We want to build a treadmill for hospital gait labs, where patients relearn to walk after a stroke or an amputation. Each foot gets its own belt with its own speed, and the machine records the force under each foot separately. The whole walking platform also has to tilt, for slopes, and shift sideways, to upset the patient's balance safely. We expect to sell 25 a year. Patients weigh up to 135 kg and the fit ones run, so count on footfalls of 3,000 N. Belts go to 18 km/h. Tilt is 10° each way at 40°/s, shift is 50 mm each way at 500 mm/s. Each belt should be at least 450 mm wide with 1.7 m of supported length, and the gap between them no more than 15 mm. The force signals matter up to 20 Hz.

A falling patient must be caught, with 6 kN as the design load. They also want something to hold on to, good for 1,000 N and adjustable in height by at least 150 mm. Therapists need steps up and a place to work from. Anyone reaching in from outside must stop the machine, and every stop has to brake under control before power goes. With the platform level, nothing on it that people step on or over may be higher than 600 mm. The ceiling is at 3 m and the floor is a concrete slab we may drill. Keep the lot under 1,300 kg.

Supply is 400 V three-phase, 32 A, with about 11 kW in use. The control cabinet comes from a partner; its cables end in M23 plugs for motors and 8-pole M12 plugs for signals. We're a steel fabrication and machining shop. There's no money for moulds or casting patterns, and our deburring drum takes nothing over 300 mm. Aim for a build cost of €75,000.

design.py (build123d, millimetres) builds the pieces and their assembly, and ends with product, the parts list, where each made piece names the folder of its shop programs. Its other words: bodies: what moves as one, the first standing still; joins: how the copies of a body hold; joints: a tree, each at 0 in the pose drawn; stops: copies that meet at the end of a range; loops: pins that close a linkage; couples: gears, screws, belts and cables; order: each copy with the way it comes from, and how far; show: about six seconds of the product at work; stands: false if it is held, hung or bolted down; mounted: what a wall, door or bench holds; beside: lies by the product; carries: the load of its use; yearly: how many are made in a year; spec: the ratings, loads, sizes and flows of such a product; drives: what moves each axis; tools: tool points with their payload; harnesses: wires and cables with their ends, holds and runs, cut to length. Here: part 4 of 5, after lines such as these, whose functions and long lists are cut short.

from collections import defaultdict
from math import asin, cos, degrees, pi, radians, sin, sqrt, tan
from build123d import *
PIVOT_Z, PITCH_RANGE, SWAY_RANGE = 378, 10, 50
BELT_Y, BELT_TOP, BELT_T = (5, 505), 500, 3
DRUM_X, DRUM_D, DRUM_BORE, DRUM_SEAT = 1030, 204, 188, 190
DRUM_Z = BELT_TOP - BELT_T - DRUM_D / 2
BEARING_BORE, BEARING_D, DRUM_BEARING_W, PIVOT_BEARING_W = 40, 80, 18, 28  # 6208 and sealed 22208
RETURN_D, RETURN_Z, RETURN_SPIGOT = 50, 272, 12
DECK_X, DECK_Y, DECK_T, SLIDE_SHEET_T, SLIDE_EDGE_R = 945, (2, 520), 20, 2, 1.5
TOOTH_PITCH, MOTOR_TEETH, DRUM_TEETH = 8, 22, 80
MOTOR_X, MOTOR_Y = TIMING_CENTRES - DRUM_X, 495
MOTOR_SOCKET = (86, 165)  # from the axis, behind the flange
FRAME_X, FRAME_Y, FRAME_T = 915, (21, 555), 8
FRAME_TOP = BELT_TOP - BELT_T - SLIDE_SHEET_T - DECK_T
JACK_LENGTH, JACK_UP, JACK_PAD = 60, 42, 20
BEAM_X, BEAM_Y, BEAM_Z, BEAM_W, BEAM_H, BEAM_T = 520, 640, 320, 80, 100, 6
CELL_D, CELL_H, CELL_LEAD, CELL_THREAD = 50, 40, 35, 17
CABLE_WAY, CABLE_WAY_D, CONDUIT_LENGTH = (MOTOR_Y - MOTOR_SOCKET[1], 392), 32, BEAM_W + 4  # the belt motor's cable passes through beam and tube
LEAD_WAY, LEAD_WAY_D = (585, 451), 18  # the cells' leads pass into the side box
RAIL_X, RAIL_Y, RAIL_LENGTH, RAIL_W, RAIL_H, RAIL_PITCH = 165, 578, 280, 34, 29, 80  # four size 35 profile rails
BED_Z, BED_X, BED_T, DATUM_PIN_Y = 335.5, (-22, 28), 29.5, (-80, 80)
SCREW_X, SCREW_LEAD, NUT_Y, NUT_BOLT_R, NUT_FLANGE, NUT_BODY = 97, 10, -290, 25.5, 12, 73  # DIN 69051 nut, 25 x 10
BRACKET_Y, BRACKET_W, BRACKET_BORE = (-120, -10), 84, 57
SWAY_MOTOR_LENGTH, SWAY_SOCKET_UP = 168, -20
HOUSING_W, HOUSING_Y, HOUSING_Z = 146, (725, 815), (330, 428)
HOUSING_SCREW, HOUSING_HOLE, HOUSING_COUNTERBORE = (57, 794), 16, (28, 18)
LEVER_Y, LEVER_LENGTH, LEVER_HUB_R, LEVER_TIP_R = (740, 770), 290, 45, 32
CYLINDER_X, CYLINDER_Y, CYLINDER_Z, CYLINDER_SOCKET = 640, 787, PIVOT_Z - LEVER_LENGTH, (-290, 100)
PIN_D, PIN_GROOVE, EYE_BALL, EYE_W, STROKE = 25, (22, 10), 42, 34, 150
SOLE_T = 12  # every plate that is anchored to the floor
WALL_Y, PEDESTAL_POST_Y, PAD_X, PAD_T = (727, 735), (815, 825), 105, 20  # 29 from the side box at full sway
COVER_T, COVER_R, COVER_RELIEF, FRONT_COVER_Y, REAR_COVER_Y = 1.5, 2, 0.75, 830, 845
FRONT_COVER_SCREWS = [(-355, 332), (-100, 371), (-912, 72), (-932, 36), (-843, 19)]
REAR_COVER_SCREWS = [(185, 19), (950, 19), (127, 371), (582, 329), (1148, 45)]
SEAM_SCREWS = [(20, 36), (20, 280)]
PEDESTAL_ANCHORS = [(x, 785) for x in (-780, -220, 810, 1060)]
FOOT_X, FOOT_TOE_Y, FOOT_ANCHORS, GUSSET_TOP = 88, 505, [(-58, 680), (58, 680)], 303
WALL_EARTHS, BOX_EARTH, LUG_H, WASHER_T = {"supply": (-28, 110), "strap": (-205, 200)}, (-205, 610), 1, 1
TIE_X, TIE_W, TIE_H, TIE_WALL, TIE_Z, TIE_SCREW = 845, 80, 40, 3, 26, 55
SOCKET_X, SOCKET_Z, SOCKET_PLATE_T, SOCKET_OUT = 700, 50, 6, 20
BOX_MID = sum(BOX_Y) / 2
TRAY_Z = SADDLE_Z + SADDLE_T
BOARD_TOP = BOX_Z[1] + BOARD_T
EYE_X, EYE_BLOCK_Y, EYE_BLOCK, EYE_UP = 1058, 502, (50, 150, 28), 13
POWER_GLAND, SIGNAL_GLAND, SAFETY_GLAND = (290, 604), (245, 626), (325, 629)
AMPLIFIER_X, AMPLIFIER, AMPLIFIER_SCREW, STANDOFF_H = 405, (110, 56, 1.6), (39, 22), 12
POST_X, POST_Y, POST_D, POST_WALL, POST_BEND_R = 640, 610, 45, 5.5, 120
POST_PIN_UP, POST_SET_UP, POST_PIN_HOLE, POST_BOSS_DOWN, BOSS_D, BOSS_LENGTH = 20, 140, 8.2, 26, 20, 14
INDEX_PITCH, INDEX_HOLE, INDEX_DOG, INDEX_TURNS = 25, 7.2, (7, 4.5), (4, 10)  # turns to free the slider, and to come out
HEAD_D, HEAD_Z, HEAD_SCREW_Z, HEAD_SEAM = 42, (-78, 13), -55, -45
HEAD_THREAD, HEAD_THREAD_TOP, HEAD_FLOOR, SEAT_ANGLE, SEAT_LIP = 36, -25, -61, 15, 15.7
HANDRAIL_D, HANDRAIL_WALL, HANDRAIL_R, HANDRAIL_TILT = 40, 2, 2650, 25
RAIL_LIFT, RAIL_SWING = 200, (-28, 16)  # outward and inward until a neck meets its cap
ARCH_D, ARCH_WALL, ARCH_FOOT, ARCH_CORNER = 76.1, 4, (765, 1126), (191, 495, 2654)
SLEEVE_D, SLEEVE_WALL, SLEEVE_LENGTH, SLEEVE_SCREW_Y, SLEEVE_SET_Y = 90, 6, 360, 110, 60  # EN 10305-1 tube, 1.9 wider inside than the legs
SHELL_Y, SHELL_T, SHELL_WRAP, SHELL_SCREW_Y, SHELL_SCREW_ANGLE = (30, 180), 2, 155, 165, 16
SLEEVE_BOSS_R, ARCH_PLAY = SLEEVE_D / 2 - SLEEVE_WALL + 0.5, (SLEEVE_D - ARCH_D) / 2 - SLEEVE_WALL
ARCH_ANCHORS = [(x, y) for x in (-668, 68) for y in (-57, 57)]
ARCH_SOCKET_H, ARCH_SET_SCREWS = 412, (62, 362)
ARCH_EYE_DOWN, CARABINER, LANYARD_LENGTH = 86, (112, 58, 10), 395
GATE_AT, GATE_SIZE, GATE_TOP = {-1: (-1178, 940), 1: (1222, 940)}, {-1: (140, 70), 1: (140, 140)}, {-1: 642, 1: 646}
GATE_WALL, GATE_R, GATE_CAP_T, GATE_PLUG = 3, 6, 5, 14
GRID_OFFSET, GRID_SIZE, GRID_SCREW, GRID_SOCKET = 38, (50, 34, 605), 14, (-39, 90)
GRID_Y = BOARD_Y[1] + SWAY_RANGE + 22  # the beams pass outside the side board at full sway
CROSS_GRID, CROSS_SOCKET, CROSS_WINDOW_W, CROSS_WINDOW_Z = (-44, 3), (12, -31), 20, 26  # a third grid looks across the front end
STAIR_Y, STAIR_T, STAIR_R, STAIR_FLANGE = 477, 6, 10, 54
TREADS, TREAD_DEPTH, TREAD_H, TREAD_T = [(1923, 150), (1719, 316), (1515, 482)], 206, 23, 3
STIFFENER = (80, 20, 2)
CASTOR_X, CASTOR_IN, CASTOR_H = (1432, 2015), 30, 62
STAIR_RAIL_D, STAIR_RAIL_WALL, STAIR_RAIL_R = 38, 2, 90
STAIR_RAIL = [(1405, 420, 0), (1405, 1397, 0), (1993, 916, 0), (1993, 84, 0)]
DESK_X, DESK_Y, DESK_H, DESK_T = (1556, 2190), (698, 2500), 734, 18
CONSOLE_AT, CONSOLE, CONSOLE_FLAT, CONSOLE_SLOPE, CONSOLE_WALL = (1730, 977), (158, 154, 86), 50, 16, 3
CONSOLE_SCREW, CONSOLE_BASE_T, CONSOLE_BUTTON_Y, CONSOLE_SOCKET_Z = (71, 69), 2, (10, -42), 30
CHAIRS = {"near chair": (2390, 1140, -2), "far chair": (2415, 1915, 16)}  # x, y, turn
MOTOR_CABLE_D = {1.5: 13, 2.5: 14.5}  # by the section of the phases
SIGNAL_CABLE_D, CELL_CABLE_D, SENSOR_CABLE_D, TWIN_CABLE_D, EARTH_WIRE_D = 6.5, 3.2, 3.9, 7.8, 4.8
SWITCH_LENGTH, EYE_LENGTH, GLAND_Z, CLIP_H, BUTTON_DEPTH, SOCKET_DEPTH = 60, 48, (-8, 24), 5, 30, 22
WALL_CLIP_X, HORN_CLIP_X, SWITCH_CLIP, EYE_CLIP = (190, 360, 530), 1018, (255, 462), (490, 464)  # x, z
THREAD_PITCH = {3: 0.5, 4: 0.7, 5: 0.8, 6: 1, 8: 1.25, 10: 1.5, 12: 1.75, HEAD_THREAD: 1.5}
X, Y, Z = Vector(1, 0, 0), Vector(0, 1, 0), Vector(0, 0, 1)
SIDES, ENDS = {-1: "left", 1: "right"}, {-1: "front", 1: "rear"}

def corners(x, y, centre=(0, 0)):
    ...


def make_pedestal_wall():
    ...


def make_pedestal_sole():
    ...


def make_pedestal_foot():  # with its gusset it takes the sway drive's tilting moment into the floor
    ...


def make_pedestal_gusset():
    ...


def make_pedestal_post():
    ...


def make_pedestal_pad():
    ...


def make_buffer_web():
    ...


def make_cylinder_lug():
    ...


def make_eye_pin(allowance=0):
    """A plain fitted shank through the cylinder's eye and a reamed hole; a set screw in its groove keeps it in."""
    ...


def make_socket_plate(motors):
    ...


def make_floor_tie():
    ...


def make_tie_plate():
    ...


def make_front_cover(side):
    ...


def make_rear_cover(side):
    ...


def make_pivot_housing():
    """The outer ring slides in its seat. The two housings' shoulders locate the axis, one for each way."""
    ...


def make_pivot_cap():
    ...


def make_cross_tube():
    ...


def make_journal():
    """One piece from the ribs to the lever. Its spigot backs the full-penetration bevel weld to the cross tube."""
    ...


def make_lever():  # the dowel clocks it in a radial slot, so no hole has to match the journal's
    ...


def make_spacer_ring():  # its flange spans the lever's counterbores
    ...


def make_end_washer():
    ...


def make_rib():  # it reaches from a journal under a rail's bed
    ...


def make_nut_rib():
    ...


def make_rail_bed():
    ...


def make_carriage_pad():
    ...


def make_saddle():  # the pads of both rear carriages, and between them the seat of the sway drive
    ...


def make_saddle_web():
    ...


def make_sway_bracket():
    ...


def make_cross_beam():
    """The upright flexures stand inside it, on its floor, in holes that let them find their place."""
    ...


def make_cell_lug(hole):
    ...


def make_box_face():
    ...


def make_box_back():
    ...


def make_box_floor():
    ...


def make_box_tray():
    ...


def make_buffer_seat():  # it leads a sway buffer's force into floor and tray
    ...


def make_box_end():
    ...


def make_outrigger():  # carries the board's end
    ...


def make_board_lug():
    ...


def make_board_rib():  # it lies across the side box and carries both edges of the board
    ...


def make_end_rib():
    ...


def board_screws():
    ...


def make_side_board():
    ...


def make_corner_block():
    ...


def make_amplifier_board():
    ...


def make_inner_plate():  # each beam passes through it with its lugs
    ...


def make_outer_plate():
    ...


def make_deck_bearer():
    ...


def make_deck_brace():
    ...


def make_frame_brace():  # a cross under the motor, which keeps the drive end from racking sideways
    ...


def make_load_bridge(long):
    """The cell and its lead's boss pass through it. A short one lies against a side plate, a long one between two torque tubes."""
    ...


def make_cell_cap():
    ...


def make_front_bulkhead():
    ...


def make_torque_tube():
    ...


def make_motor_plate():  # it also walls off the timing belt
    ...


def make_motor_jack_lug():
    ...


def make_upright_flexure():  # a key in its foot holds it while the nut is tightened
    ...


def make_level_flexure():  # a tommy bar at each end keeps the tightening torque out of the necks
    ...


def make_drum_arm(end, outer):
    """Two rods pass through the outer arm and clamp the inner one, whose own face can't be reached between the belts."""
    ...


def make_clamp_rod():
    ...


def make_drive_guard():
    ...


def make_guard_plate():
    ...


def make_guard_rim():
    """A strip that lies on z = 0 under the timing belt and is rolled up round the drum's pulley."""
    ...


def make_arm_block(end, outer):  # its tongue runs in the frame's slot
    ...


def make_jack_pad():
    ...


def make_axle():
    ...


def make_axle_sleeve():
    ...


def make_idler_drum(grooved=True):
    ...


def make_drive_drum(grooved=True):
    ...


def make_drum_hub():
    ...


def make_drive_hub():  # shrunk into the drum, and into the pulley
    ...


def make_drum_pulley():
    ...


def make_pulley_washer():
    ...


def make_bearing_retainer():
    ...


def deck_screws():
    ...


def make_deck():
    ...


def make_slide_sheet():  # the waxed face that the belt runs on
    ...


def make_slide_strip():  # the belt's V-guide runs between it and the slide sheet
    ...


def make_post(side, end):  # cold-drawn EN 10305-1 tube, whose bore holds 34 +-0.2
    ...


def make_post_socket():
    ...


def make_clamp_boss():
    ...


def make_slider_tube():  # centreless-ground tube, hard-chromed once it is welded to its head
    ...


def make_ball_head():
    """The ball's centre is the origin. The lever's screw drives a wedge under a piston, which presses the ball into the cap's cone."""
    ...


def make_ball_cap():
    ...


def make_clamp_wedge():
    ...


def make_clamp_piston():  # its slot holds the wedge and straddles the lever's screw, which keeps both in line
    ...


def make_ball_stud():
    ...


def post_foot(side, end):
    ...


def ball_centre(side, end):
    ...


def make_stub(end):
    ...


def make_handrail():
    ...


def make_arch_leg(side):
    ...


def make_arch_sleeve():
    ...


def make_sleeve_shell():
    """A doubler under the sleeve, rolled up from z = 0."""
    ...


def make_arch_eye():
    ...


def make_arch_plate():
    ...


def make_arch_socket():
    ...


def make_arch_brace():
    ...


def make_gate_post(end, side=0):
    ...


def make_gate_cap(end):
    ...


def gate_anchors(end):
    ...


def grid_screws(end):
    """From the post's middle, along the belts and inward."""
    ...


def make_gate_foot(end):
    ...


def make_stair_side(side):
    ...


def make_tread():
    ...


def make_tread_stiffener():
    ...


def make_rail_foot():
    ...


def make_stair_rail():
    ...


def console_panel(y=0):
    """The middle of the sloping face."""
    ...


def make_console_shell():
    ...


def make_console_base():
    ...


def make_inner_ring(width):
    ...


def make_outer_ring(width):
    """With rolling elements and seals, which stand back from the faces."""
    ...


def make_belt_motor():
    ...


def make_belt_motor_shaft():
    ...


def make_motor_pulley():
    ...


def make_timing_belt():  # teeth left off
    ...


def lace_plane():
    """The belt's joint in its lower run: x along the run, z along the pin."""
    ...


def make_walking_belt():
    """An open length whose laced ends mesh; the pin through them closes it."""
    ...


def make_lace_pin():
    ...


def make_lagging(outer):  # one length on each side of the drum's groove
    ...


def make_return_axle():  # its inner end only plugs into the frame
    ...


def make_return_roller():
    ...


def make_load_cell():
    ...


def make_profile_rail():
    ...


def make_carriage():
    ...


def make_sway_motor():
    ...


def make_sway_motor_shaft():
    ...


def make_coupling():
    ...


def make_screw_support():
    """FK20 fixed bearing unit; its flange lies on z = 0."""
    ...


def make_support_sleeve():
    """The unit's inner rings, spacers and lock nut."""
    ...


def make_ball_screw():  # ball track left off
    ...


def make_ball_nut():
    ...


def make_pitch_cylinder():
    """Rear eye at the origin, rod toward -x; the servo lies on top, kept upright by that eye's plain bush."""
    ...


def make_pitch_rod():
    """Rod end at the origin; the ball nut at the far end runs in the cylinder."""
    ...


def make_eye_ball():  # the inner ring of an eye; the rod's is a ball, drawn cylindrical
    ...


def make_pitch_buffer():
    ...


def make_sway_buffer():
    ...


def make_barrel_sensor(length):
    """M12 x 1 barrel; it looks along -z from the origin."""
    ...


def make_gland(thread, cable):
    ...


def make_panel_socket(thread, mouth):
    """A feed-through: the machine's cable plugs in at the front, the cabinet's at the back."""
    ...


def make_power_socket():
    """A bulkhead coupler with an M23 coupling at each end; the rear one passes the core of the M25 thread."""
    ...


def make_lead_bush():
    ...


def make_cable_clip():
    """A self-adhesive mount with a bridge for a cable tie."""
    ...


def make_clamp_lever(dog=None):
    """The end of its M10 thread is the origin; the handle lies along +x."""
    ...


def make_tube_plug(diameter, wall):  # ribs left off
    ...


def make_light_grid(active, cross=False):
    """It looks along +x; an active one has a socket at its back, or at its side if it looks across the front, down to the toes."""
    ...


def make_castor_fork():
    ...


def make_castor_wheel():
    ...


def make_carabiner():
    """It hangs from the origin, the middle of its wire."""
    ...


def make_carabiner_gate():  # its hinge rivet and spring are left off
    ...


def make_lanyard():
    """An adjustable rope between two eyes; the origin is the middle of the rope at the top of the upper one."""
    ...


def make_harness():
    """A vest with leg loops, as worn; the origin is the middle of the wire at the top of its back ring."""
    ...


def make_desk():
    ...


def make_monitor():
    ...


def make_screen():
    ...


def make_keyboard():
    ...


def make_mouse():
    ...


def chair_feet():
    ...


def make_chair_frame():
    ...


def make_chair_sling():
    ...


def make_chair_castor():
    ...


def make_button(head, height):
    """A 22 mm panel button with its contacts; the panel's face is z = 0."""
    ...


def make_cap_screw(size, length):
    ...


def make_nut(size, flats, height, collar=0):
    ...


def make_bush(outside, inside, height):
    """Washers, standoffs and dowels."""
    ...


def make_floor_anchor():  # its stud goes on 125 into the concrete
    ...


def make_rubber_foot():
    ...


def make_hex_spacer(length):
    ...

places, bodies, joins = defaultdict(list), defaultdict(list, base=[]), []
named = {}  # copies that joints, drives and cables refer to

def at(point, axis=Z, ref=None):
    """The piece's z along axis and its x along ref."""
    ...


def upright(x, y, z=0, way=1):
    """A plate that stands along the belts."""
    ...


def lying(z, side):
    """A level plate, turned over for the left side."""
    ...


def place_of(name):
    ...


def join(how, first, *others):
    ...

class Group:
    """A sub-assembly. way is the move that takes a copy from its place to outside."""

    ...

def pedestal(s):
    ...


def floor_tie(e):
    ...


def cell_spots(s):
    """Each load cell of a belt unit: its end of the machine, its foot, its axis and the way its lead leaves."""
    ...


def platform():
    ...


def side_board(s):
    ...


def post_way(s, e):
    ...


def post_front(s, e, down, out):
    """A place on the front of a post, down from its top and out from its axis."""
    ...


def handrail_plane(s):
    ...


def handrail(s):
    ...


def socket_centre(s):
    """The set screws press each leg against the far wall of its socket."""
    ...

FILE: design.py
def arch_foot(s):
    g, (x, y, _) = Group(f"{SIDES[s]} arch foot", "base"), socket_centre(s)
    plate = named["arch plate", s] = g.put("Arch plate", at((x, y, 0)))
    socket = g.put("Arch socket", at((x, y, SOLE_T), Z, X + Y), 20 * Z, weld=[plate])
    g.put("Arch brace", upright(x, y, SOLE_T), -20 * X, weld=[plate, socket])
    way = (X + Y).normalized()
    for z in ARCH_SET_SCREWS:
        g.put("Socket boss", at(Vector(x, y, SOLE_T + z) + SLEEVE_BOSS_R * way, way), 20 * way, weld=[socket])
    return g


def arch():
    g, x, z = Group("arch", "base"), ARCH_CORNER[0] - ARCH_PLAY, ARCH_CORNER[2]
    sleeve = g.put("Arch sleeve", at((x, 0, z), Y))
    named["arch eye"] = g.put("Arch eye", at((x, 0, z), X), -20 * Z, weld=[sleeve])
    for s in SIDES:
        for y in (SLEEVE_SET_Y, SLEEVE_SCREW_Y):
            g.put("Clamp boss", at((x - SLEEVE_BOSS_R, s * y, z), -X), -20 * X, weld=[sleeve])
    for s in SIDES:
        g.put(f"Arch leg {SIDES[s]}", at((ARCH_FOOT[0], s * ARCH_FOOT[1], SOLE_T)), s * 200 * Y)
    # One screw enters each leg, the other takes up its play
    g.screws("Button screw M10x20", [(x - SLEEVE_BOSS_R - BOSS_LENGTH, s * SLEEVE_SCREW_Y, z) for s in SIDES], -30 * X)
    g.screws("Set screw M10x16", [(ARCH_CORNER[0] - ARCH_D / 2 - 16, s * SLEEVE_SET_Y, z) for s in SIDES], -30 * X)
    r, way = SLEEVE_D / 2 + SHELL_T, X.rotate(Axis.Y, SHELL_SCREW_ANGLE)
    for s in SIDES:
        g.put("Sleeve shell", at((x + r, s * sum(SHELL_Y) / 2, z), -X, -Z), 60 * X.rotate(Axis.Y, SHELL_WRAP / 2))
        g.put("Button screw M6x6", at(Vector(x, s * SHELL_SCREW_Y, z) + r * way, way, Y), 20 * way)
    return g


def tether(g):
    """Each link is swung through a carabiner's open gate; the gates close last."""
    (length, width, _), x = CARABINER, ARCH_CORNER[0] - ARCH_PLAY
    above, z, gates, slide = named["arch eye"], ARCH_CORNER[2] - ARCH_EYE_DOWN - 7.3, [], (length - width) / 2
    for piece, seat in (("Lanyard", 11.2), ("Harness", 9.2)):
        swing = lambda down: {"at": (x, 0, z - down), "axis": Y, "angle": -90}
        gates.append(at((x, 0, z)))
        hook = g.put("Carabiner", gates[-1], [-slide * X, -100 * Y], turn=swing(width / 2))
        link = g.put(piece, at((x, 0, z - length + seat)), [slide * Z, 200 * X], turn=swing(length - width / 2))
        join("linked", hook, above, link)
        above, z = link, z - length - LANYARD_LENGTH + 2 * seat
    g.step([g.copy("Carabiner gate", place) for place in gates], -30 * Y)


def light_gate(s, e):
    g, (x, y), end = Group(f"{SIDES[s]} {ENDS[e]} gate", "base"), GATE_AT[e], ENDS[e].title()
    foot = named["gate foot", s, e] = g.put(f"{end} gate foot", at((x, s * y, SOLE_T / 2), -s * Z))
    g.put("Front mirror post" if e < 0 and s > 0 else f"{end} gate post", at((x, s * y, SOLE_T), Z, -e * X), 20 * Z, weld=[foot])
    named["grid", s, e] = g.put("Mirror strip" if e > 0 else "Light grid", at((x - e * GRID_OFFSET, s * GRID_Y, SOLE_T), Z, -e * X), 650 * Z)
    if e < 0:
        place = at((x + CROSS_GRID[0], s * (y - CROSS_GRID[1]), SOLE_T), Z, -s * Y)
        named["cross grid", s] = g.put("Cross mirror" if s > 0 else "Cross grid", place, 650 * Z)
    g.screws("Countersunk M8x25", [(x + along, s * (y - inward), 0) for along, inward in grid_screws(e)], -30 * Z)
    g.put(f"{end} gate cap", at((x, s * y, GATE_TOP[e] - GATE_CAP_T)), 20 * Z)
    g.screws("Button screw M4x12", [(x - GATE_SIZE[e][0] / 2, s * y, GATE_TOP[e] - GATE_CAP_T - GATE_PLUG / 2)], -20 * X)
    return g


def stairs():
    g = Group("stairs", "stairs")
    right = g.put("Stair side right", upright(0, STAIR_Y + STAIR_T))
    treads = named["treads"] = [g.put("Tread", at((x, 0, z), -Z), -20 * Y, weld=[right]) for x, z in TREADS]
    stiffeners = [g.put("Tread stiffener", upright(x, 0, z - TREAD_T - STIFFENER[1] / 2), -30 * Z, weld=[right, tread]) for (x, z), tread in zip(TREADS, treads)]
    left = g.put("Stair side left", upright(0, -STAIR_Y - STAIR_T), -60 * Y, weld=treads + stiffeners)
    for s, plate in zip(SIDES, (left, right)):
        y = s * (STAIR_Y + STAIR_T + STAIR_RAIL_D / 2)
        rail = g.put("Stair rail", upright(0, y), s * 20 * Y, weld=[plate])
        g.put("Rail foot", lying(STAIR_RAIL[-1][1] - STAIR_T / 2, s), s * 60 * Y, weld=[plate, rail])
        g.put("Stair rail plug", at((STAIR_RAIL[0][0], y, STAIR_RAIL[0][1]), -Z), -20 * Z, press=[rail])
    for s in SIDES:
        for x in CASTOR_X:
            y = s * (STAIR_Y + STAIR_T - CASTOR_IN)
            place = at((x, y, 0), Z, -X)
            g.step([g.copy("Castor fork", place), *[g.copy("Castor wheel", place * at((16, 0, 26), i * Y)) for i in (-1, 1)]], -30 * Z)
            g.screws("Lock nut M10", [(x, y, CASTOR_H + STAIR_T)], 20 * Z)
    return g


def console_place():
    return Pos(*CONSOLE_AT, DESK_H + 3 + CONSOLE_BASE_T)


def console():
    g, place = Group("console", "base"), console_place()
    shell = g.put("Console shell", place)
    for piece, y in zip(("Stop button", "Reset button"), CONSOLE_BUTTON_Y):
        panel = place * console_panel(y).location
        named[piece] = g.put(piece, panel, 50 * console_panel().z_dir)
        g.put("Button nut", panel * Pos(0, 0, -CONSOLE_WALL - 5), -35 * console_panel().z_dir)
    back = (place * Pos(-CONSOLE[0] / 2, 0, CONSOLE_SOCKET_Z)).position
    named["console socket"], = g.screws("Signal socket", [back], -30 * X)
    named["console nut"], = g.screws("Socket nut", [back + CONSOLE_WALL * X], 25 * X)
    base = g.put("Console base", place, -20 * Z)
    g.screws("Tapping screw", [(x, y, DESK_H + 3) for x, y in corners(*CONSOLE_SCREW, CONSOLE_AT)], -20 * Z)
    named["console feet"] = [g.put("Rubber foot", at((x, y, DESK_H + 3)), -10 * Z) for x, y in corners(55, 55, CONSOLE_AT)]
    join("glue", base, *named["console feet"])
    return g


def operators_place(g):
    desk = named["desk"] = g.put("Desk", Location(), 100 * Z)
    g.take(console(), 50 * Z)
    things = list(named["console feet"])
    for x, y, turn in ((1668, 1408, -3), (1765, 1962, -15)):
        things.append(g.unit([("Monitor", None), ("Screen", None)], Pos(x, y, DESK_H) * Rot(0, 0, turn), 50 * Z)[0])
    things += [g.put("Keyboard", Pos(1950, 1520, DESK_H) * Rot(0, 0, 7), 50 * Z), g.put("Mouse", Pos(1983, 1851, DESK_H) * Rot(0, 0, 20), 50 * Z)]
    joins.extend([thing, desk, "rests"] for thing in things)
    for body, (x, y, turn) in CHAIRS.items():
        place = Pos(x, y, 0) * Rot(0, 0, turn)
        castors = [g.copy("Chair castor", place * foot, body) for foot in chair_feet()]
        g.step([g.copy("Chair frame", place, body), g.copy("Chair sling", place, body), *castors], 400 * X)


def fit_cylinder(g, s):
    y, side = s * CYLINDER_Y, SIDES[s]
    named["cylinder", s] = [g.copy("Pitch cylinder", at((CYLINDER_X, y, CYLINDER_Z)), f"{side} cylinder"),
                            g.copy("Pitch rod", at((0, y, CYLINDER_Z)), f"{side} cylinder rod")]
    slant = {"at": (-15, s * LEVER_Y[1], CYLINDER_Z), "axis": Z, "angle": s * 3.5}  # slid in behind the post, then swung against its lug
    eyes = {CYLINDER_X: "base", 0: "cross member"}
    balls = [g.copy("Eye ball", at((x, y, CYLINDER_Z), Y), body) for x, body in eyes.items()]
    g.step(named["cylinder", s] + balls, [185 * X.rotate(Axis.Z, slant["angle"]), s * 150 * Y], turn=slant)
    for x, body in eyes.items():
        g.screws("Eye pin", [(x, y + s * EYE_W / 2, CYLINDER_Z)], s * 90 * Y, body)
        way = Z if body == "base" else -X
        named["last pin"], = g.screws("Set screw M8x20", [Vector(x, s * sum(LEVER_Y) / 2, CYLINDER_Z) + (PIN_GROOVE[0] / 2 + 20) * way], 30 * way, body)

def machine():
    g = Group("machine", "base")
    g.take(pedestal(-1))
    for e in ENDS:
        g.take(floor_tie(e), 50 * Y)
    g.take(pedestal(1), 200 * Y)
    for s in SIDES:
        g.screws("Cap screw M10x20", [(e * TIE_X + i * TIE_SCREW, s * WALL_Y[1], TIE_Z) for e in ENDS for i in (-1, 1)], s * 30 * Y)
    for s in SIDES:
        for plate, points in (("sole", PEDESTAL_ANCHORS), ("pedestal foot", FOOT_ANCHORS)):
            g.anchor(named[plate, s], [(x, s * y) for x, y in points])
    g.take(platform(), 500 * Z)
    seats = [Vector(x, y, HOUSING_Z[1] - HOUSING_COUNTERBORE[1]) for x, y in corners(*HOUSING_SCREW)]
    g.screws("Washer M12", seats, 30 * Z)
    g.screws("Cap screw M12x100", [seat + 2.5 * Z for seat in seats], 130 * Z)
    for s in SIDES:
        fit_cylinder(g, s)
    # The wiring is laid now, while the belt frames and the side boxes are open from above
    for s in SIDES:
        for e in ENDS:  # plugged in the hand, then lowered into the side box
            centre, z = (e * AMPLIFIER_X, s * BOX_MID), TRAY_Z + STANDOFF_H
            named["amplifier", s, e] = g.put("Amplifier board", at((*centre, z), Z, e * X), 70 * Z, "platform")
            g.screws("Cap screw M3x6", [(x, y, z + AMPLIFIER[2]) for x, y in corners(*AMPLIFIER_SCREW, centre)], 70 * Z, "platform")
    for s, side in SIDES.items():
        out = s * Y
        deck = named["deck", s] = g.put("Deck", at((0, 0, FRAME_TOP), Z, s * X), 60 * Z, "platform")
        for piece in ("Slide sheet", "Slide strip"):  # both are laid against a gauge bar that stands in the deck's groove
            join("glue", g.put(piece, at((0, 0, FRAME_TOP + DECK_T), Z, s * X), 40 * Z, "platform"), deck)
        g.screws("Countersunk M8x40", [(x, s * y, FRAME_TOP + DECK_T) for x, y in deck_screws()], 50 * Z, "platform")
        # The open belt is drawn round the drums with the idler slack, and the pin closes its lace from the outer side.
        # With the pin drawn, a worn belt leaves lengthwise and pulls the new one in; cross member, beams and cells stay in place
        loop = upright(0, s * sum(BELT_Y) / 2, DRUM_Z, -s)
        named["belt", s] = g.put("Walking belt", loop, body="platform", in_place="threaded")
        g.put("Lace pin", loop * lace_plane().location, 510 * out, "platform")
        g.take(side_board(s), 80 * Z)
        g.screws("Countersunk M8x20", [(x, s * y, BOARD_TOP) for x, y in board_screws()], 30 * Z, "platform")
        g.take(handrail(s), 260 * Z)
        for e in ENDS:  # each passes through a post's near wall and presses its far wall against the socket
            foot = post_foot(s, e)
            pin = foot.from_local_coords((0, POST_D / 2 - POST_WALL - 45, POST_PIN_UP))
            g.put("Set screw M8x45", at(pin, -foot.y_dir, foot.x_dir), -60 * foot.y_dir, "platform")
        g.screws("Spacer M6x95", [(x, s * WALL_Y[1], z) for x, z in FRONT_COVER_SCREWS], 20 * out)
        g.screws("Spacer M6x110", [(x, s * WALL_Y[1], z) for x, z in REAR_COVER_SCREWS], 20 * out)
        g.screws("Spacer M6x20", [(x, s * PEDESTAL_POST_Y[1], z) for x, z in SEAM_SCREWS], 20 * out)
        for end, y, spots in (("Front", FRONT_COVER_Y, FRONT_COVER_SCREWS), ("Rear", REAR_COVER_Y, REAR_COVER_SCREWS + SEAM_SCREWS)):
            g.put(f"{end} cover {side}", upright(0, s * (y + COVER_T)), 130 * out)
            g.screws("Button screw M6x12", [(x, s * (y + COVER_T), z) for x, z in spots], 20 * out)

    for s in SIDES:
        g.take(arch_foot(s), s * 100 * Y)
        g.anchor(named["arch plate", s], [(socket_centre(s).X + x, socket_centre(s).Y + y) for x, y in ARCH_ANCHORS])
    g.take(arch(), 450 * Z)
    way = (X + Y).normalized()
    for length, z in zip((20, 16), ARCH_SET_SCREWS):  # the lower screw enters the leg, the upper one takes up its play
        g.screws(f"Set screw M10x{length}", [Vector(ARCH_FOOT[0], s * ARCH_FOOT[1], SOLE_T + z) + way * (ARCH_D / 2 + 16) for s in SIDES], 25 * way)
    tether(g)

    for s in SIDES:
        for e in ENDS:
            g.take(light_gate(s, e), e * 100 * X)
            g.anchor(named["gate foot", s, e], [(GATE_AT[e][0] + x, s * (GATE_AT[e][1] - y)) for x, y in gate_anchors(e)])
    g.take(stairs(), 300 * X)
    operators_place(g)
    return g.steps


order = machine()


def copies(piece, part):
    return [place * part for place in places[piece]]


# Wiring. The cabinet (400 V three-phase, 32 A) stands apart; its cables end at the sockets on the pedestals.
#   Belt drives, 10 A and 28 A peak      one hybrid cable each from the front power sockets
#   Sway drive, 2 A and 6 A peak         hybrid cable from a second socket at the right rear
#   Pitch drives, 2.4 A and 5 A peak     one hybrid cable each from the rear power sockets
#   24 V, 0.8 A for each motor's brake   from its drive; each hybrid cable has phases, earth, an encoder pair and a brake pair
#   12 V, 0.1 A for each amplifier       one trunk each, which brings back three load cells and two accelerations
#   24 V, 2 A for the safety controller  stop button, light grids, sway switches and pitch switches, each in two channels
#   Stop, IEC 60204-1 category 1         any of these makes all five drives brake under power: sway and pitch at their peak torque,
#                                        the two belts on one ramp. Then the spring brakes close and the torque is taken off until
#                                        reset is pressed. The 24 V is buffered, so a mains failure ends in the same stop.
#                                        While reset is held, an axis may creep back off its switch
#   Protection                           the cabinet fuses each rail; each drive limits its current and reads its motor's
#                                        thermistor over the encoder pair
#   Earth                                6 mm2 to each pedestal and on to the platform; belt frames through their motors' cables
# Screens end on the plugs' shells and on the amplifiers' ground; their drain wires are not listed

harnesses = []
COLOURS = ["white", "brown", "green", "yellow", "grey", "pink", "blue", "red"]
SENSOR_COLOURS = ["brown", "blue", "black", "white"]  # IEC 60947-5-2: plus, minus and two outputs
GRID_PINS = (2, 7, 5, 6)  # the same four on a type 4 light grid's 8-pole M12 socket


def end_on(name, by, point, out, **words):
    """A plug or lead; point and out are in the coordinates of the piece."""
    frame = place_of(name)
    return {"on": name, "by": by, "at": frame.from_local_coords(point), "out": frame.from_local_coords(out) - frame.origin, **words}


def plug(name, by):
    return end_on(name, by, (0, 0, SOCKET_OUT), Z, keyed="coded insert and label")


def header(s, e, reference):
    return {"board": named["amplifier", s, e], "ref": reference, "fitted_in_place": True, "keyed": "numbered sleeve"}


def tie(key, diameter):
    name, top, normal, along = named[key]
    return {"tie": name, "at": top + normal * (diameter / 2 + 0.1), "along": along}


def gland(name):
    return {"by": name, "at": place_of(name).offset(sum(GLAND_Z) / 2).origin, "along": Z}


def cable(kind, diameter, start, end, nets, amps, colours=COLOURS, pins=range(1, 9)):
    cores = [[net, str(pin), str(pin), colour, amps] for net, pin, colour in zip(nets.split(), pins, colours)]
    return {"kind": kind, "d": diameter, "from": start, "to": end, "cores": cores}


def harness(name, ends, holds, runs, after=named["last pin"], **conductors):
    harnesses.append({"name": name.capitalize(), "after": after, "ends": ends, "holds": holds, "runs": runs, **conductors})


def motor_cable(name, motor, socket, holds, run, amps):
    """Pinned as the 8-pole M23 servo insert, whose contact 2 is the leading earth contact, bonded to the shell."""
    section = 2.5 if amps > 5 else 1.5
    cores = [("U", "1", "black", amps), ("PE", "2", "green-yellow", 0), ("W", "3", "grey", amps), ("V", "4", "brown", amps),
             ("BRAKE+", "A", "red 1 mm2", 0.8), ("BRAKE-", "B", "violet 1 mm2", 0.8),
             ("DSL+", "C", "white 0.34 mm2", 0.2), ("DSL-", "D", "blue 0.34 mm2", 0.2)]
    kind = f"4x{section}+(2x1)+(2x0.34) screened hybrid robot cable 1000 V, brake pair and 110 ohm DSL pair each twisted and screened"
    harness(name, {"motor": motor, "base": plug(socket, "M23")}, holds, [["motor", *run, "base"]],
            cables=[{"kind": kind, "d": MOTOR_CABLE_D[section], "from": "base", "to": "motor",
                     "cores": [[net, pin, pin, colour, load] for net, pin, colour, load in cores]}])


def sensor(name, length):
    return end_on(name, "lead", (0, 0, length), Z)


def sensor_cable(end, outputs, first_pin=1):
    """A safety sensor's own lead, wired into an M12 plug from first_pin on."""
    lead = cable("4x0.14 robot cable", SENSOR_CABLE_D, "base", end, f"+24V 0V {outputs}", 0.05, SENSOR_COLOURS)
    for pin, core in enumerate(lead["cores"], first_pin):
        core[1] = str(pin)
    return lead


def cell_leads(s, e):
    """They run slack over the cross beam and pass through the outer plate into the side box."""
    spot = lambda x, y, z: (e * x, s * y, z)
    ways = [[335, "beam"], [165, spot(548, 452, 434), spot(584, 490, 440), "way"], [120, "beam"], [172, spot(580, 312, 432), "beam"], [148, spot(586, 336, 442), "beam"],
            [126, spot(580, 476, 410), "way"]]
    inside = 10 if e < 0 else 22  # the three leads join this far inside the plate
    ends, runs, cables = {}, [["beam", 158 - inside, spot(574, 474, 436), "way", 94 + inside, "tray"]], []
    for channel, k in enumerate([k for k, cell in enumerate(cell_spots(s)) if cell[0] == e], 1):
        cell, socket = f"cell {channel}", f"J{channel + 1}"
        ends.update({cell: end_on(named["cell", s, k], "lead", (CELL_LEAD, 0, CELL_H / 2), X), socket: header(s, e, socket)})
        runs += [[cell, *ways[k]], ["tray", 96, socket]]
        cables.append(cable("4x0.09 screened cable", CELL_CABLE_D, socket, cell, f"+5V P{channel} N{channel} GND", 0.015))
    holds = {"beam": tie(("beam clip", s, e), 1.7 * CELL_CABLE_D), "tray": tie(("tray clip", s, e), 2.2 * CELL_CABLE_D),
             "way": {"at": spot(LEAD_WAY[0], FRAME_Y[1] - inside, LEAD_WAY[1]), "along": Y}}
    harness(f"{SIDES[s]} {ENDS[e]} load cells", ends, holds, runs, cables=cables)


def wire_corner(s, e):
    corner, spot = f"{SIDES[s]} {ENDS[e]}", lambda x, y, z: (e * x, s * y, z)
    cell_leads(s, e)
    harness(f"{corner} trunk", {"board": header(s, e, "J1"), "base": plug(named["signal socket", s, e], "M12 8")},
            {"gland": gland(named["signal gland", s, e])}, [["board", 235, spot(272, 620, 425), "gland", 565, spot(350, 634, 90), "base"]],
            cables=[cable("8x0.14 screened robot cable", SIGNAL_CABLE_D, "base", "board", "+12V GND F1 F2 F3 REF AZ AY", 0.1)])
    harness(f"{corner} pitch switch", {"switch": sensor(named["pitch switch", s, e], SWITCH_LENGTH), "base": plug(named["switch socket", s, e], "M12 8")},
            {f"clip {k}": tie(("wall clip", s, e, x), SENSOR_CABLE_D) for k, x in enumerate(WALL_CLIP_X, 1)},
            [["switch", 175, spot(112, WALL_Y[0] - 76, 80), "clip 1", 175, "clip 2", 175, "clip 3", 115, "base"]],
            cables=[sensor_cable("switch", "PITCH1 PITCH2")])
    ends = {"switch": sensor(named["sway switch", s, e], SWITCH_LENGTH), "eye": sensor(named["eye", s, e], EYE_LENGTH),
            "base": {**plug(named["safety socket", s, e], "M12 8"), "fitted_in_place": True}}
    holds = {key: tie((key, s, e), SENSOR_CABLE_D) for key in ("switch clip", "horn clip", "eye clip")}
    holds.update(gland=gland(named["safety gland", s, e]), pair={"at": spot(*SAFETY_GLAND, BEAM_Z + 30), "along": Z})
    harness(f"{corner} safety", ends, holds,
            [["switch", 185, spot(125, 596, 490), "switch clip", 165, spot(305, 603, 438), "pair"],
             ["eye", 150, spot(EYE_X + 4, 612, 507), "horn clip", 550, spot(700, 634, 486), spot(POST_X, 640, 476), spot(590, 638, 464), "eye clip",
              280, spot(350, 634, 464), spot(322, 630, 438), "pair"],
             ["pair", 44, "gland", 485, spot(400, 662, 105), "base"]],
            cables=[sensor_cable("switch", "SWAY1 SWAY2"), sensor_cable("eye", "EYE1 EYE2" if s > 0 else "TEST", 5)])


def wire_motors():
    for s, side in SIDES.items():
        motor_cable(f"{side} belt motor", end_on(named["motor", s][0], "M23", (MOTOR_SOCKET[0], 0, -MOTOR_SOCKET[1]), X, fitted_in_place=True),
                    named["belt socket", s, -1], {"gland": gland(named["power gland", s, -1])},
                    [620, *[(x, s * CABLE_WAY[0], CABLE_WAY[1]) for x in (-BEAM_X, -400)], (-300, s * 420, 405), (-292, s * 525, 410),
                     "gland", 495, (-380, s * 598, 100)], 10)
        motor_cable(f"{side} pitch motor", end_on(named["cylinder", s][0], "M23", (CYLINDER_SOCKET[0], 0, CYLINDER_SOCKET[1]), -X),
                    named["pitch socket", s, 1], {}, [720, (198, s * 725, 170), (215, s * 610, 100), (330, s * 540, 50)], 2.4)
    # An angled plug leads this cable away from the rails; it passes the weighed frame's window without touching it
    motor_cable("sway motor", end_on(named["sway motor"][0], "M23", (0, SWAY_SOCKET_UP, -SWAY_MOTOR_LENGTH - 14), -Z, exit=X, fitted_in_place=True),
                named["sway socket", 1, 1], {"gland": gland(named["power gland", 1, 1])},
                [535, (225, 270, 358), (275, 410, 380), (290, 525, 400), "gland", 495, (380, 598, 100)], 2)


def wire_earth():
    """Each pedestal has its own earth wire from the floor duct, and a strap that bridges the bearings to the platform."""
    for s, side in SIDES.items():
        lugs = lambda *uses: {use: named["earth lug", s, use] for use in uses}
        ties = lambda *uses: {f"{use} tie": tie(("earth clip", s, use), EARTH_WIRE_D) for use in uses}
        wire = lambda start, end: [["PE", f"{start}.1", f"{end}.1", "6 mm2 green-yellow flex"]]
        duct = {"by": "open", "at": (WALL_EARTHS["supply"][0], s * (WALL_Y[0] - 8), 0), "out": Z}
        harness(f"{side} earth", {"duct": duct, **lugs("supply")}, ties("supply"), [["duct", 62, "supply tie", 41, "supply"]], wires=wire("duct", "supply"))
        harness(f"{side} earth strap", lugs("strap", "box"), ties("strap", "box"),
                [["strap", 41, "strap tie", 295, (-55, s * 662, 245), "box tie", 41, "box"]], wires=wire("strap", "box"))


def wire_stop_circuit():
    grids = [(side, named["grid", s, -1], (GRID_SOCKET[0], 0)) for s, side in SIDES.items()] + [("front", named["cross grid", -1], CROSS_SOCKET)]
    for side, name, socket in grids:
        grid = end_on(name, "M12 8", (*socket, GRID_SOCKET[1]), -Z)
        duct = {"by": "open", "at": (grid["at"].X, grid["at"].Y, 0), "out": Z}
        harness(f"{side} light grid", {"grid": grid, "duct": duct}, {}, [["grid", 64, "duct"]], name,
                cables=[cable("4x0.25 cable", 5, "duct", "grid", "+24V 0V OSSD1 OSSD2", 0.2, SENSOR_COLOURS, GRID_PINS)])
    contacts = ["STOP1 OUT", "STOP1 IN", "STOP2 OUT", "STOP2 IN", "RESET OUT", "RESET IN"]
    terminals = ["stop.1", "stop.2", "stop.3", "stop.4", "reset.1", "reset.2"]
    ends = {"socket": end_on(named["console socket"], "solder", (0, 0, -SOCKET_DEPTH), -Z, row=Y, pitch=2),
            **{k: end_on(named[f"{k.title()} button"], "solder", (0, 0, -BUTTON_DEPTH), -Z, row=Y, pitch=4) for k in ("stop", "reset")}}
    harness("console", ends, {}, [["socket", 90, "stop"], ["socket", 105, "reset"]], named["console nut"],
            wires=[[net, f"socket.{pin}", to, f"AWG24 {colour}", 0.05] for pin, (net, to, colour) in enumerate(zip(contacts, terminals, COLOURS), 1)])


for s in SIDES:
    for e in ENDS:
        wire_corner(s, e)
wire_motors()
wire_earth()
wire_stop_circuit()


# What the pieces are made of, and what is bought

STEEL, S355, SHEET = "mild steel S235", "structural steel S355", "steel DC01"
ALUMINIUM = "aluminium 6061-T6"
DARK, GREY, ZINC = "#2e2f32 paint", "#434447 paint", "zinc steel"
DRUM_BEARING = "ball bearing 6208-2RS C4 40 x 80 x 18"
PIVOT_BEARING = "sealed spherical roller bearing BS2-2208-2RS 40 x 80 x 28"
BELT_SERVO = "servo motor 400 V 4.5 kW, 1700 rpm, 25 N m (75 peak) with 12 N m brake, frame 142, 3 kN shaft load, absolute encoder, winding thermistor"
SWAY_SERVO = "servo motor 400 V 750 W, 3000 rpm, 2.4 N m (7.2 peak) with 3.2 N m brake, frame 80, absolute encoder, winding thermistor"
CYLINDER = (f"electric cylinder size 80, ball screw 32 x 5, stroke {STROKE}, bushed rear eye and spherical rod eye, "
            "servo motor 400 V 1 kW 3.2 N m (9.6 peak) with 6.5 N m brake, frame 80, absolute encoder and winding thermistor")
GUIDE = f"linear guide size 35, rail {RAIL_LENGTH} with one preloaded carriage"
BALL_SCREW = "ball screw 25 x 10 with preloaded flange nut, ends machined"
SCREW_SUPPORT = "fixed bearing unit FK20, paired angular contact bearings with lock nut"
WALKING_BELT = "PVC-polyester walking belt 500 x 4745 x 3 with K6 V-guide, open ends with flush plastic spiral lace and pull-out hinge pin"
LAGGING = "rubber drum lagging 2 mm, 60 Shore A, cold bonded"
RETURN_ROLLER = "balanced precision roller 50 x 526 with one guide groove, on ball bearings, 3000 rpm, axle with one plain spigot and one end tapped M8"
CASTOR = "braked twin-wheel castor 50, M10 stem"
HOOK, MONITOR, CHAIR = "screw-gate carabiner 25 kN", "24 inch monitor", "office chair"


def made(name, material, finish, **words):
    return {name: {"folder": name.lower().replace(" ", "_"), "material": material, "finish": finish, **words}}


def bought(what, finish, grams, **words):
    return {"bought": what, "finish": finish, "grams": grams, **words}


def thread(size, start, run, male=False, pitch=None):
    return {"male": male, "d": size, "pitch": pitch or THREAD_PITCH[size], "from": start, "to": Vector(start) + run}


def spacer(length):
    return bought(f"hexagon spacer M6 x {length}, male and female", ZINC, round(0.68 * length),
                  threads=[thread(6, (0, 0, 0), -7 * Z, male=True), thread(6, (0, 0, length), -13 * Z)])


SPIGOT_THREAD = [thread(HEAD_THREAD, (0, 0, HEAD_THREAD_TOP), Z * (HEAD_SEAM + 3 - HEAD_THREAD_TOP), male=True)]
CAP_THREAD = [thread(HEAD_THREAD, (0, 0, HEAD_SEAM), Z * (HEAD_THREAD_TOP + 3 - HEAD_SEAM))]
SWITCH_THREAD, EYE_THREAD = ([thread(12, (0, 0, 1), (length - 7) * Z, True, 1)] for length in (SWITCH_LENGTH, EYE_LENGTH))
BUTTON_THREAD = [thread(22, (0, 0, 0), -BUTTON_DEPTH * Z, True, 1)]
GRID_THREADS = [thread(8, (e * GRID_SCREW, 0, 0), 14 * Z) for e in ENDS]


# Motion

def joint(name, kind, on, moves, point, axis, **words):
    return {"name": name, "type": kind, "on": on, "moves": moves, "at": point, "axis": axis, **words}


BELT_RATIO = DRUM_TEETH / MOTOR_TEETH
joints = [
    joint("pitch", "hinge", "base", "cross member", (0, 0, PIVOT_Z), Y, range=[-PITCH_RANGE, PITCH_RANGE]),
    joint("sway", "slide", "cross member", "platform", (RAIL_X, 0, BED_Z + BED_T + RAIL_H / 2), Y, range=[-SWAY_RANGE, SWAY_RANGE]),
    joint("sway rotor", "hinge", "platform", "sway rotor", (SCREW_X, BRACKET_Y[0], PIVOT_Z), Y),
]
loops = []
couples = [{"follows": "sway rotor", "drive": "sway", "ratio": 360 / SCREW_LEAD, "between": named["ball screw"], "unit": True}]
drives = [
    # One cylinder in each pedestal; the right one follows the left one's torque. 2 x 3.2 N m on 5 mm leads at 90% give 7.2 kN on the
    # 290 mm levers, the drives limit each servo to 6.5 N m, and 2500 rpm gives 41 degrees a second.
    # Past the range come the switches at 10.6 degrees, four buffers from 10.8 to 12.5, and the cylinders' ends at 15
    {"joint": "pitch", "by": named["cylinder", -1], "rated": 2090, "peak": 4260, "speed": 40, "brake": True},
    # 2.4 N m on a 10 mm lead at 90%. Past the range come the switches at 53 mm and two buffers from 54 to 69,
    # which take the platform's 75 J at full speed without help from the drive
    {"joint": "sway", "by": named["sway motor"], "rated": 1350, "peak": 4050, "speed": 500, "brake": True},
]
stops = []
for s, side in SIDES.items():
    middle = s * sum(BELT_Y) / 2
    joints += [
        joint(f"{side} belt", "hinge", "platform", f"{side} drive drum", (-DRUM_X, middle, DRUM_Z), Y),
        joint(f"{side} rotor", "hinge", "platform", f"{side} rotor", (MOTOR_X, s * MOTOR_Y, DRUM_Z), Y),
        joint(f"{side} idler", "hinge", "platform", f"{side} idler drum", (DRUM_X, middle, DRUM_Z), Y),
        joint(f"{side} return", "hinge", "platform", f"{side} return roller", (0, middle, RETURN_Z), Y),
        # The cylinder swings half a degree with the lever
        joint(f"{side} cylinder swing", "hinge", "base", f"{side} cylinder", (CYLINDER_X, s * CYLINDER_Y, CYLINDER_Z), Y),
        joint(f"{side} cylinder stroke", "slide", f"{side} cylinder", f"{side} cylinder rod", (200, s * CYLINDER_Y, CYLINDER_Z), X),
    ]
    loops.append({"between": [f"{side} cylinder rod", "cross member"], "at": (0, s * CYLINDER_Y, CYLINDER_Z), "axis": Y})
    # Both levers are backed out of their index holes to set the height; a screw in each slider's slot is its top stop
    released = {f"{side} {end} lever": 360 * INDEX_TURNS[0] for end in ENDS.values()}
    for e in (1, -1):
        name, height, index = f"{side} {ENDS[e]}", f"{side} rail {ENDS[e]} height", post_front(s, e, POST_BOSS_DOWN, POST_D / 2)
        joints += [
            joint(f"{name} lever", "screw", "platform", f"{name} lever", index.origin, index.z_dir,
                  pitch=THREAD_PITCH[10], range=[0, 360 * INDEX_TURNS[1]], comes_out=True),
            joint(height, "slide", "platform", f"{name} slider", ball_centre(s, e), post_way(s, e),
                  range=[0, RAIL_LIFT], after=released, holds_by=[named["post lever", s, e], named["slider", s, e]]),
        ]
        stops.append({"joint": height, "at": RAIL_LIFT, "between": [named["slider", s, e], named["stop screw", s, e]]})
    joints.append(joint(f"{side} rail", "ball", f"{side} rear slider", f"{side} handrail", ball_centre(s, 1), handrail_plane(s).x_dir,
                        range={"turn": sorted(s * angle for angle in RAIL_SWING)}, holds_by=[named["piston", s, 1], named["ball", s, 1]]))
    loops.append({"between": [f"{side} handrail", f"{side} front slider"], "type": "ball", "at": ball_centre(s, -1), "axis": post_way(s, -1)})
    couples += [
        {"follows": f"{side} rotor", "drive": f"{side} belt", "between": [named["pulley", s], named["drum pulley", s]], "belt": named["timing belt", s]},
        {"follows": f"{side} idler", "drive": f"{side} belt", "between": [named["drum", s, 1], named["drum", s, -1]], "belt": named["belt", s]},
        {"follows": f"{side} return", "drive": f"{side} belt", "between": [named["return", s], named["drum", s, -1]], "belt": named["belt", s]},
    ]
    # 1700 rpm through 22:80 runs the belt at 18 km/h
    drives.append({"joint": f"{side} belt", "by": named["motor", s], "rated": round(0.97 * 25 * BELT_RATIO),
                   "peak": round(0.97 * 75 * BELT_RATIO), "speed": round(1700 * 6 / BELT_RATIO), "brake": True})

# Stairs and chairs roll any way on their castors, the stairs until these are braked
for body, (x, y, _) in {"stairs": (TREADS[1][0], 0, 0), **CHAIRS}.items():
    joints.append(joint(f"{body} away", "slide", "base", body, (x, y, 0), X, range=[0, 300], loose=True))


def gait_trial(stages):
    """Stages of (pitch, sway, turn of the left and of the right drum, seconds)."""
    return [{"move": {"pitch": pitch, "sway": sway, "left belt": left, "right belt": right}, "seconds": seconds, "steady": True}
            for pitch, sway, left, right, seconds in stages]


if __name__ == "__main__":
    assembly = Compound(children=[
        *copies("Pedestal wall", make_pedestal_wall()),  # Pedestal wall
        *copies("Pedestal sole", make_pedestal_sole()),  # Pedestal sole
        *copies("Pedestal foot", make_pedestal_foot()),  # Pedestal foot
        *copies("Pedestal gusset", make_pedestal_gusset()),  # Pedestal gusset
        *copies("Pedestal post", make_pedestal_post()),  # Pedestal post
        *copies("Pedestal pad", make_pedestal_pad()),  # Pedestal pad
        *copies("Buffer web", make_buffer_web()),  # Buffer web
        *copies("Cylinder lug", make_cylinder_lug()),  # Cylinder lug
        *copies("Eye pin", make_eye_pin()),  # Eye pin
        *copies("Socket plate", make_socket_plate(1)),  # Socket plate
        *copies("Wide socket plate", make_socket_plate(2)),  # Wide socket plate
        *copies("Floor tie", make_floor_tie()),  # Floor tie
        *copies("Tie plate", make_tie_plate()),  # Tie plate
        *copies("Front cover left", make_front_cover(-1)),  # Front cover left
        *copies("Front cover right", make_front_cover(1)),  # Front cover right
        *copies("Rear cover left", make_rear_cover(-1)),  # Rear cover left
        *copies("Rear cover right", make_rear_cover(1)),  # Rear cover right
        *copies("Pivot housing", make_pivot_housing()),  # Pivot housing
        *copies("Pivot cap", make_pivot_cap()),  # Pivot cap
        *copies("Cross tube", make_cross_tube()),  # Cross tube
        *copies("Journal", make_journal()),  # Journal
        *copies("Lever", make_lever()),  # Lever
        *copies("Spacer ring", make_spacer_ring()),  # Spacer ring
        *copies("End washer", make_end_washer()),  # End washer
        *copies("Rib", make_rib()),  # Rib
        *copies("Nut rib", make_nut_rib()),  # Nut rib
        *copies("Rail bed", make_rail_bed()),  # Rail bed
        *copies("Saddle", make_saddle()),  # Saddle
        *copies("Saddle web", make_saddle_web()),  # Saddle web
        *copies("Carriage pad", make_carriage_pad()),  # Carriage pad
        *copies("Sway bracket", make_sway_bracket()),  # Sway bracket
        *copies("Cross beam", make_cross_beam()),  # Cross beam
        *copies("Cell lug", make_cell_lug(14)),  # Cell lug
        *copies("Link lug", make_cell_lug(12)),  # Link lug
        *copies("Box face", make_box_face()),  # Box face
        *copies("Box back", make_box_back()),  # Box back
        *copies("Box floor", make_box_floor()),  # Box floor
        *copies("Box tray", make_box_tray()),  # Box tray
        *copies("Buffer seat", make_buffer_seat()),  # Buffer seat
        *copies("Box end", make_box_end()),  # Box end
        *copies("Outrigger", make_outrigger()),  # Outrigger
        *copies("Board lug", make_board_lug()),  # Board lug
        *copies("Board rib", make_board_rib()),  # Board rib
        *copies("End rib", make_end_rib()),  # End rib
        *copies("Side board", make_side_board()),  # Side board
        *copies("Corner block", make_corner_block()),  # Corner block

        *copies("Amplifier board", make_amplifier_board()),  # Amplifier board
        *copies("Inner plate", make_inner_plate()),  # Inner plate
        *copies("Outer plate", make_outer_plate()),  # Outer plate
        *copies("Deck bearer", make_deck_bearer()),  # Deck bearer
        *copies("Deck brace", make_deck_brace()),  # Deck brace
        *copies("Frame brace", make_frame_brace()),  # Frame brace
        *copies("Load bridge", make_load_bridge(False)),  # Load bridge
        *copies("Long bridge", make_load_bridge(True)),  # Long bridge
        *copies("Cell cap", make_cell_cap()),  # Cell cap
        *copies("Front bulkhead", make_front_bulkhead()),  # Front bulkhead
        *copies("Torque tube", make_torque_tube()),  # Torque tube
        *copies("Motor plate", make_motor_plate()),  # Motor plate
        *copies("Motor jack lug", make_motor_jack_lug()),  # Motor jack lug
        *copies("Upright flexure", make_upright_flexure()),  # Upright flexure
        *copies("Level flexure", make_level_flexure()),  # Level flexure
        *copies("Drive arm", make_drum_arm(-1, True)),  # Drive arm
        *copies("Inner drive arm", make_drum_arm(-1, False)),  # Inner drive arm
        *copies("Inner idler arm", make_drum_arm(1, False)),  # Inner idler arm
        *copies("Outer idler arm", make_drum_arm(1, True)),  # Outer idler arm
        *copies("Clamp rod", make_clamp_rod()),  # Clamp rod
        *copies("Drive guard", make_drive_guard()),  # Drive guard
        *copies("Guard plate", make_guard_plate()),  # Guard plate
        *copies("Guard rim", make_guard_rim()),  # Guard rim
        *copies("Slide block", make_arm_block(1, False)),  # Slide block
        *copies("Clamp block", make_arm_block(1, True)),  # Clamp block
        *copies("Drive slide block", make_arm_block(-1, False)),  # Drive slide block
        *copies("Drive clamp block", make_arm_block(-1, True)),  # Drive clamp block
        *copies("Jack pad", make_jack_pad()),  # Jack pad
        *copies("Axle", make_axle()),  # Axle
        *copies("Axle sleeve", make_axle_sleeve()),  # Axle sleeve
        *copies("Idler drum", make_idler_drum()),  # Idler drum
        *copies("Drive drum", make_drive_drum()),  # Drive drum
        *copies("Drum hub", make_drum_hub()),  # Drum hub
        *copies("Drive hub", make_drive_hub()),  # Drive hub
        *copies("Drum pulley", make_drum_pulley()),  # Drum pulley
        *copies("Pulley washer", make_pulley_washer()),  # Pulley washer
        *copies("Bearing retainer", make_bearing_retainer()),  # Bearing retainer
        *copies("Deck", make_deck()),  # Deck
        *copies("Slide sheet", make_slide_sheet()),  # Slide sheet
        *copies("Slide strip", make_slide_strip()),  # Slide strip
        *copies("Front post left", make_post(-1, -1)),  # Front post left
        *copies("Front post right", make_post(1, -1)),  # Front post right
        *copies("Rear post left", make_post(-1, 1)),  # Rear post left
        *copies("Rear post right", make_post(1, 1)),  # Rear post right
        *copies("Post socket", make_post_socket()),  # Post socket
        *copies("Clamp boss", make_clamp_boss()),  # Clamp boss
        *copies("Socket boss", make_clamp_boss()),  # Socket boss
        *copies("Slider tube", make_slider_tube()),  # Slider tube
        *copies("Ball head", make_ball_head()),  # Ball head
        *copies("Ball cap", make_ball_cap()),  # Ball cap
        *copies("Clamp wedge", make_clamp_wedge()),  # Clamp wedge
        *copies("Clamp piston", make_clamp_piston()),  # Clamp piston
        *copies("Ball stud", make_ball_stud()),  # Ball stud
        *copies("Front stub", make_stub(-1)),  # Front stub
        *copies("Rear stub", make_stub(1)),  # Rear stub
        *copies("Handrail", make_handrail()),  # Handrail
        *copies("Arch leg left", make_arch_leg(-1)),  # Arch leg left
        *copies("Arch leg right", make_arch_leg(1)),  # Arch leg right
        *copies("Arch sleeve", make_arch_sleeve()),  # Arch sleeve
        *copies("Sleeve shell", make_sleeve_shell()),  # Sleeve shell
        *copies("Arch eye", make_arch_eye()),  # Arch eye
        *copies("Arch plate", make_arch_plate()),  # Arch plate
        *copies("Arch socket", make_arch_socket()),  # Arch socket
        *copies("Arch brace", make_arch_brace()),  # Arch brace
        *copies("Front gate post", make_gate_post(-1, -1)),  # Front gate post
        *copies("Front mirror post", make_gate_post(-1, 1)),  # Front mirror post
        *copies("Rear gate post", make_gate_post(1)),  # Rear gate post
        *copies("Front gate cap", make_gate_cap(-1)),  # Front gate cap
        *copies("Rear gate cap", make_gate_cap(1)),  # Rear gate cap
        *copies("Front gate foot", make_gate_foot(-1)),  # Front gate foot
        *copies("Rear gate foot", make_gate_foot(1)),  # Rear gate foot
        *copies("Stair side left", make_stair_side(-1)),  # Stair side left
        *copies("Stair side right", make_stair_side(1)),  # Stair side right
        *copies("Tread", make_tread()),  # Tread
        *copies("Tread stiffener", make_tread_stiffener()),  # Tread stiffener
        *copies("Stair rail", make_stair_rail()),  # Stair rail
        *copies("Rail foot", make_rail_foot()),  # Rail foot
        *copies("Console shell", make_console_shell()),  # Console shell
        *copies("Console base", make_console_base()),  # Console base
        *copies("Drum bearing inner", make_inner_ring(DRUM_BEARING_W)),  # Drum bearing inner
        *copies("Drum bearing outer", make_outer_ring(DRUM_BEARING_W)),  # Drum bearing outer
        *copies("Pivot bearing inner", make_inner_ring(PIVOT_BEARING_W)),  # Pivot bearing inner
        *copies("Pivot bearing outer", make_outer_ring(PIVOT_BEARING_W)),  # Pivot bearing outer
        *copies("Belt motor", make_belt_motor()),  # Belt motor
        *copies("Belt motor shaft", make_belt_motor_shaft()),  # Belt motor shaft
        *copies("Motor pulley", make_motor_pulley()),  # Motor pulley
        *copies("Timing belt", make_timing_belt()),  # Timing belt
        *copies("Walking belt", make_walking_belt()),  # Walking belt
        *copies("Lace pin", make_lace_pin()),  # Lace pin
        *copies("Lagging", make_lagging(False)),  # Lagging
        *copies("Lagging strip", make_lagging(True)),  # Lagging strip
        *copies("Return axle", make_return_axle()),  # Return axle
        *copies("Return roller", make_return_roller()),  # Return roller
        *copies("Load cell", make_load_cell()),  # Load cell
        *copies("Profile rail", make_profile_rail()),  # Profile rail
        *copies("Carriage", make_carriage()),  # Carriage
        *copies("Sway motor", make_sway_motor()),  # Sway motor
        *copies("Sway motor shaft", make_sway_motor_shaft()),  # Sway motor shaft
        *copies("Coupling", make_coupling()),  # Coupling
        *copies("Screw support", make_screw_support()),  # Screw support
        *copies("Support sleeve", make_support_sleeve()),  # Support sleeve
        *copies("Ball screw", make_ball_screw()),  # Ball screw
        *copies("Ball nut", make_ball_nut()),  # Ball nut
        *copies("Pitch cylinder", make_pitch_cylinder()),  # Pitch cylinder
        *copies("Pitch rod", make_pitch_rod()),  # Pitch rod
        *copies("Eye ball", make_eye_ball()),  # Eye ball
        *copies("Pitch buffer", make_pitch_buffer()),  # Pitch buffer
        *copies("Sway buffer", make_sway_buffer()),  # Sway buffer
        *copies("Limit switch", make_barrel_sensor(SWITCH_LENGTH)),  # Limit switch
        *copies("Photo eye", make_barrel_sensor(EYE_LENGTH)),  # Photo eye
        *copies("Photo sender", make_barrel_sensor(EYE_LENGTH)),  # Photo sender
        *copies("Gland M20", make_gland(20, MOTOR_CABLE_D[1.5])),  # Gland M20
        *copies("Gland M25", make_gland(25, MOTOR_CABLE_D[2.5])),  # Gland M25
        *copies("Gland M16", make_gland(16, SIGNAL_CABLE_D)),  # Gland M16
        *copies("Twin gland M16", make_gland(16, TWIN_CABLE_D)),  # Twin gland M16
        *copies("Power socket", make_power_socket()),  # Power socket
        *copies("Signal socket", make_panel_socket(16, 13)),  # Signal socket
        *copies("Cable clip", make_cable_clip()),  # Cable clip
        *copies("Cable sleeve", make_bush(CABLE_WAY_D - 0.1, CABLE_WAY_D - 3, CONDUIT_LENGTH)),  # Cable sleeve
        *copies("Lead bush", make_lead_bush()),  # Lead bush
        *copies("Clamp lever", make_clamp_lever()),  # Clamp lever
        *copies("Index lever", make_clamp_lever(INDEX_DOG)),  # Index lever
        *copies("Stair rail plug", make_tube_plug(STAIR_RAIL_D, STAIR_RAIL_WALL)),  # Stair rail plug
        *copies("Handrail plug", make_tube_plug(HANDRAIL_D, HANDRAIL_WALL)),  # Handrail plug
        *copies("Light grid", make_light_grid(True)),  # Light grid
        *copies("Mirror strip", make_light_grid(False)),  # Mirror strip
        *copies("Cross grid", make_light_grid(True, cross=True)),  # Cross grid
        *copies("Cross mirror", make_light_grid(False, cross=True)),  # Cross mirror
        *copies("Castor fork", make_castor_fork()),  # Castor fork
        *copies("Castor wheel", make_castor_wheel()),  # Castor wheel
        *copies("Carabiner", make_carabiner()),  # Carabiner
        *copies("Carabiner gate", make_carabiner_gate()),  # Carabiner gate
        *copies("Lanyard", make_lanyard()),  # Lanyard
        *copies("Harness", make_harness()),  # Harness
        *copies("Desk", make_desk()),  # Desk
        *copies("Monitor", make_monitor()),  # Monitor
        *copies("Screen", make_screen()),  # Screen
        *copies("Keyboard", make_keyboard()),  # Keyboard
        *copies("Mouse", make_mouse()),  # Mouse
        *copies("Chair frame", make_chair_frame()),  # Chair frame
        *copies("Chair sling", make_chair_sling()),  # Chair sling
        *copies("Chair castor", make_chair_castor()),  # Chair castor
        *copies("Stop button", make_button(36, 24)),  # Stop button
        *copies("Reset button", make_button(26, 14)),  # Reset button
        *copies("Button nut", make_nut(22, 27, 5)),  # Button nut
        *copies("Socket nut", make_nut(16, 20, 3)),  # Socket nut
        *copies("Spacer M6x20", make_hex_spacer(20)),  # Spacer M6x20
        *copies("Spacer M6x95", make_hex_spacer(95)),  # Spacer M6x95
        *copies("Spacer M6x110", make_hex_spacer(110)),  # Spacer M6x110
        *copies("Jack screw", make_cap_screw(6, JACK_LENGTH)),  # Jack screw
        *copies("Lock washer", make_bush(11, 6.4, WASHER_T)),  # Lock washer
        *copies("Washer M10", make_bush(20, 10.5, 2)),  # Washer M10
        *copies("Washer M12", make_bush(24, 13, 2.5)),  # Washer M12
        *copies("Nut M10", make_nut(10, 16, 8.4)),  # Nut M10
        *copies("Floor anchor", make_floor_anchor()),  # Floor anchor
        *copies("Lock nut M10", make_nut(10, 16, 8.4, 3)),  # Lock nut M10
        *copies("Lock nut M12x1", make_nut(12, 18, 6)),  # Lock nut M12x1
        *copies("Dowel 6x24", make_bush(6.02, 0, 24)),  # Dowel 6x24
        *copies("Dowel 8x24", make_bush(8.02, 0, 24)),  # Dowel 8x24
        *copies("Dowel 10x30", make_bush(10.02, 0, 30)),  # Dowel 10x30
        *copies("Standoff M3x12", make_bush(4.2, 3, STANDOFF_H)),  # Standoff M3x12
        *copies("Rubber foot", make_rubber_foot()),  # Rubber foot
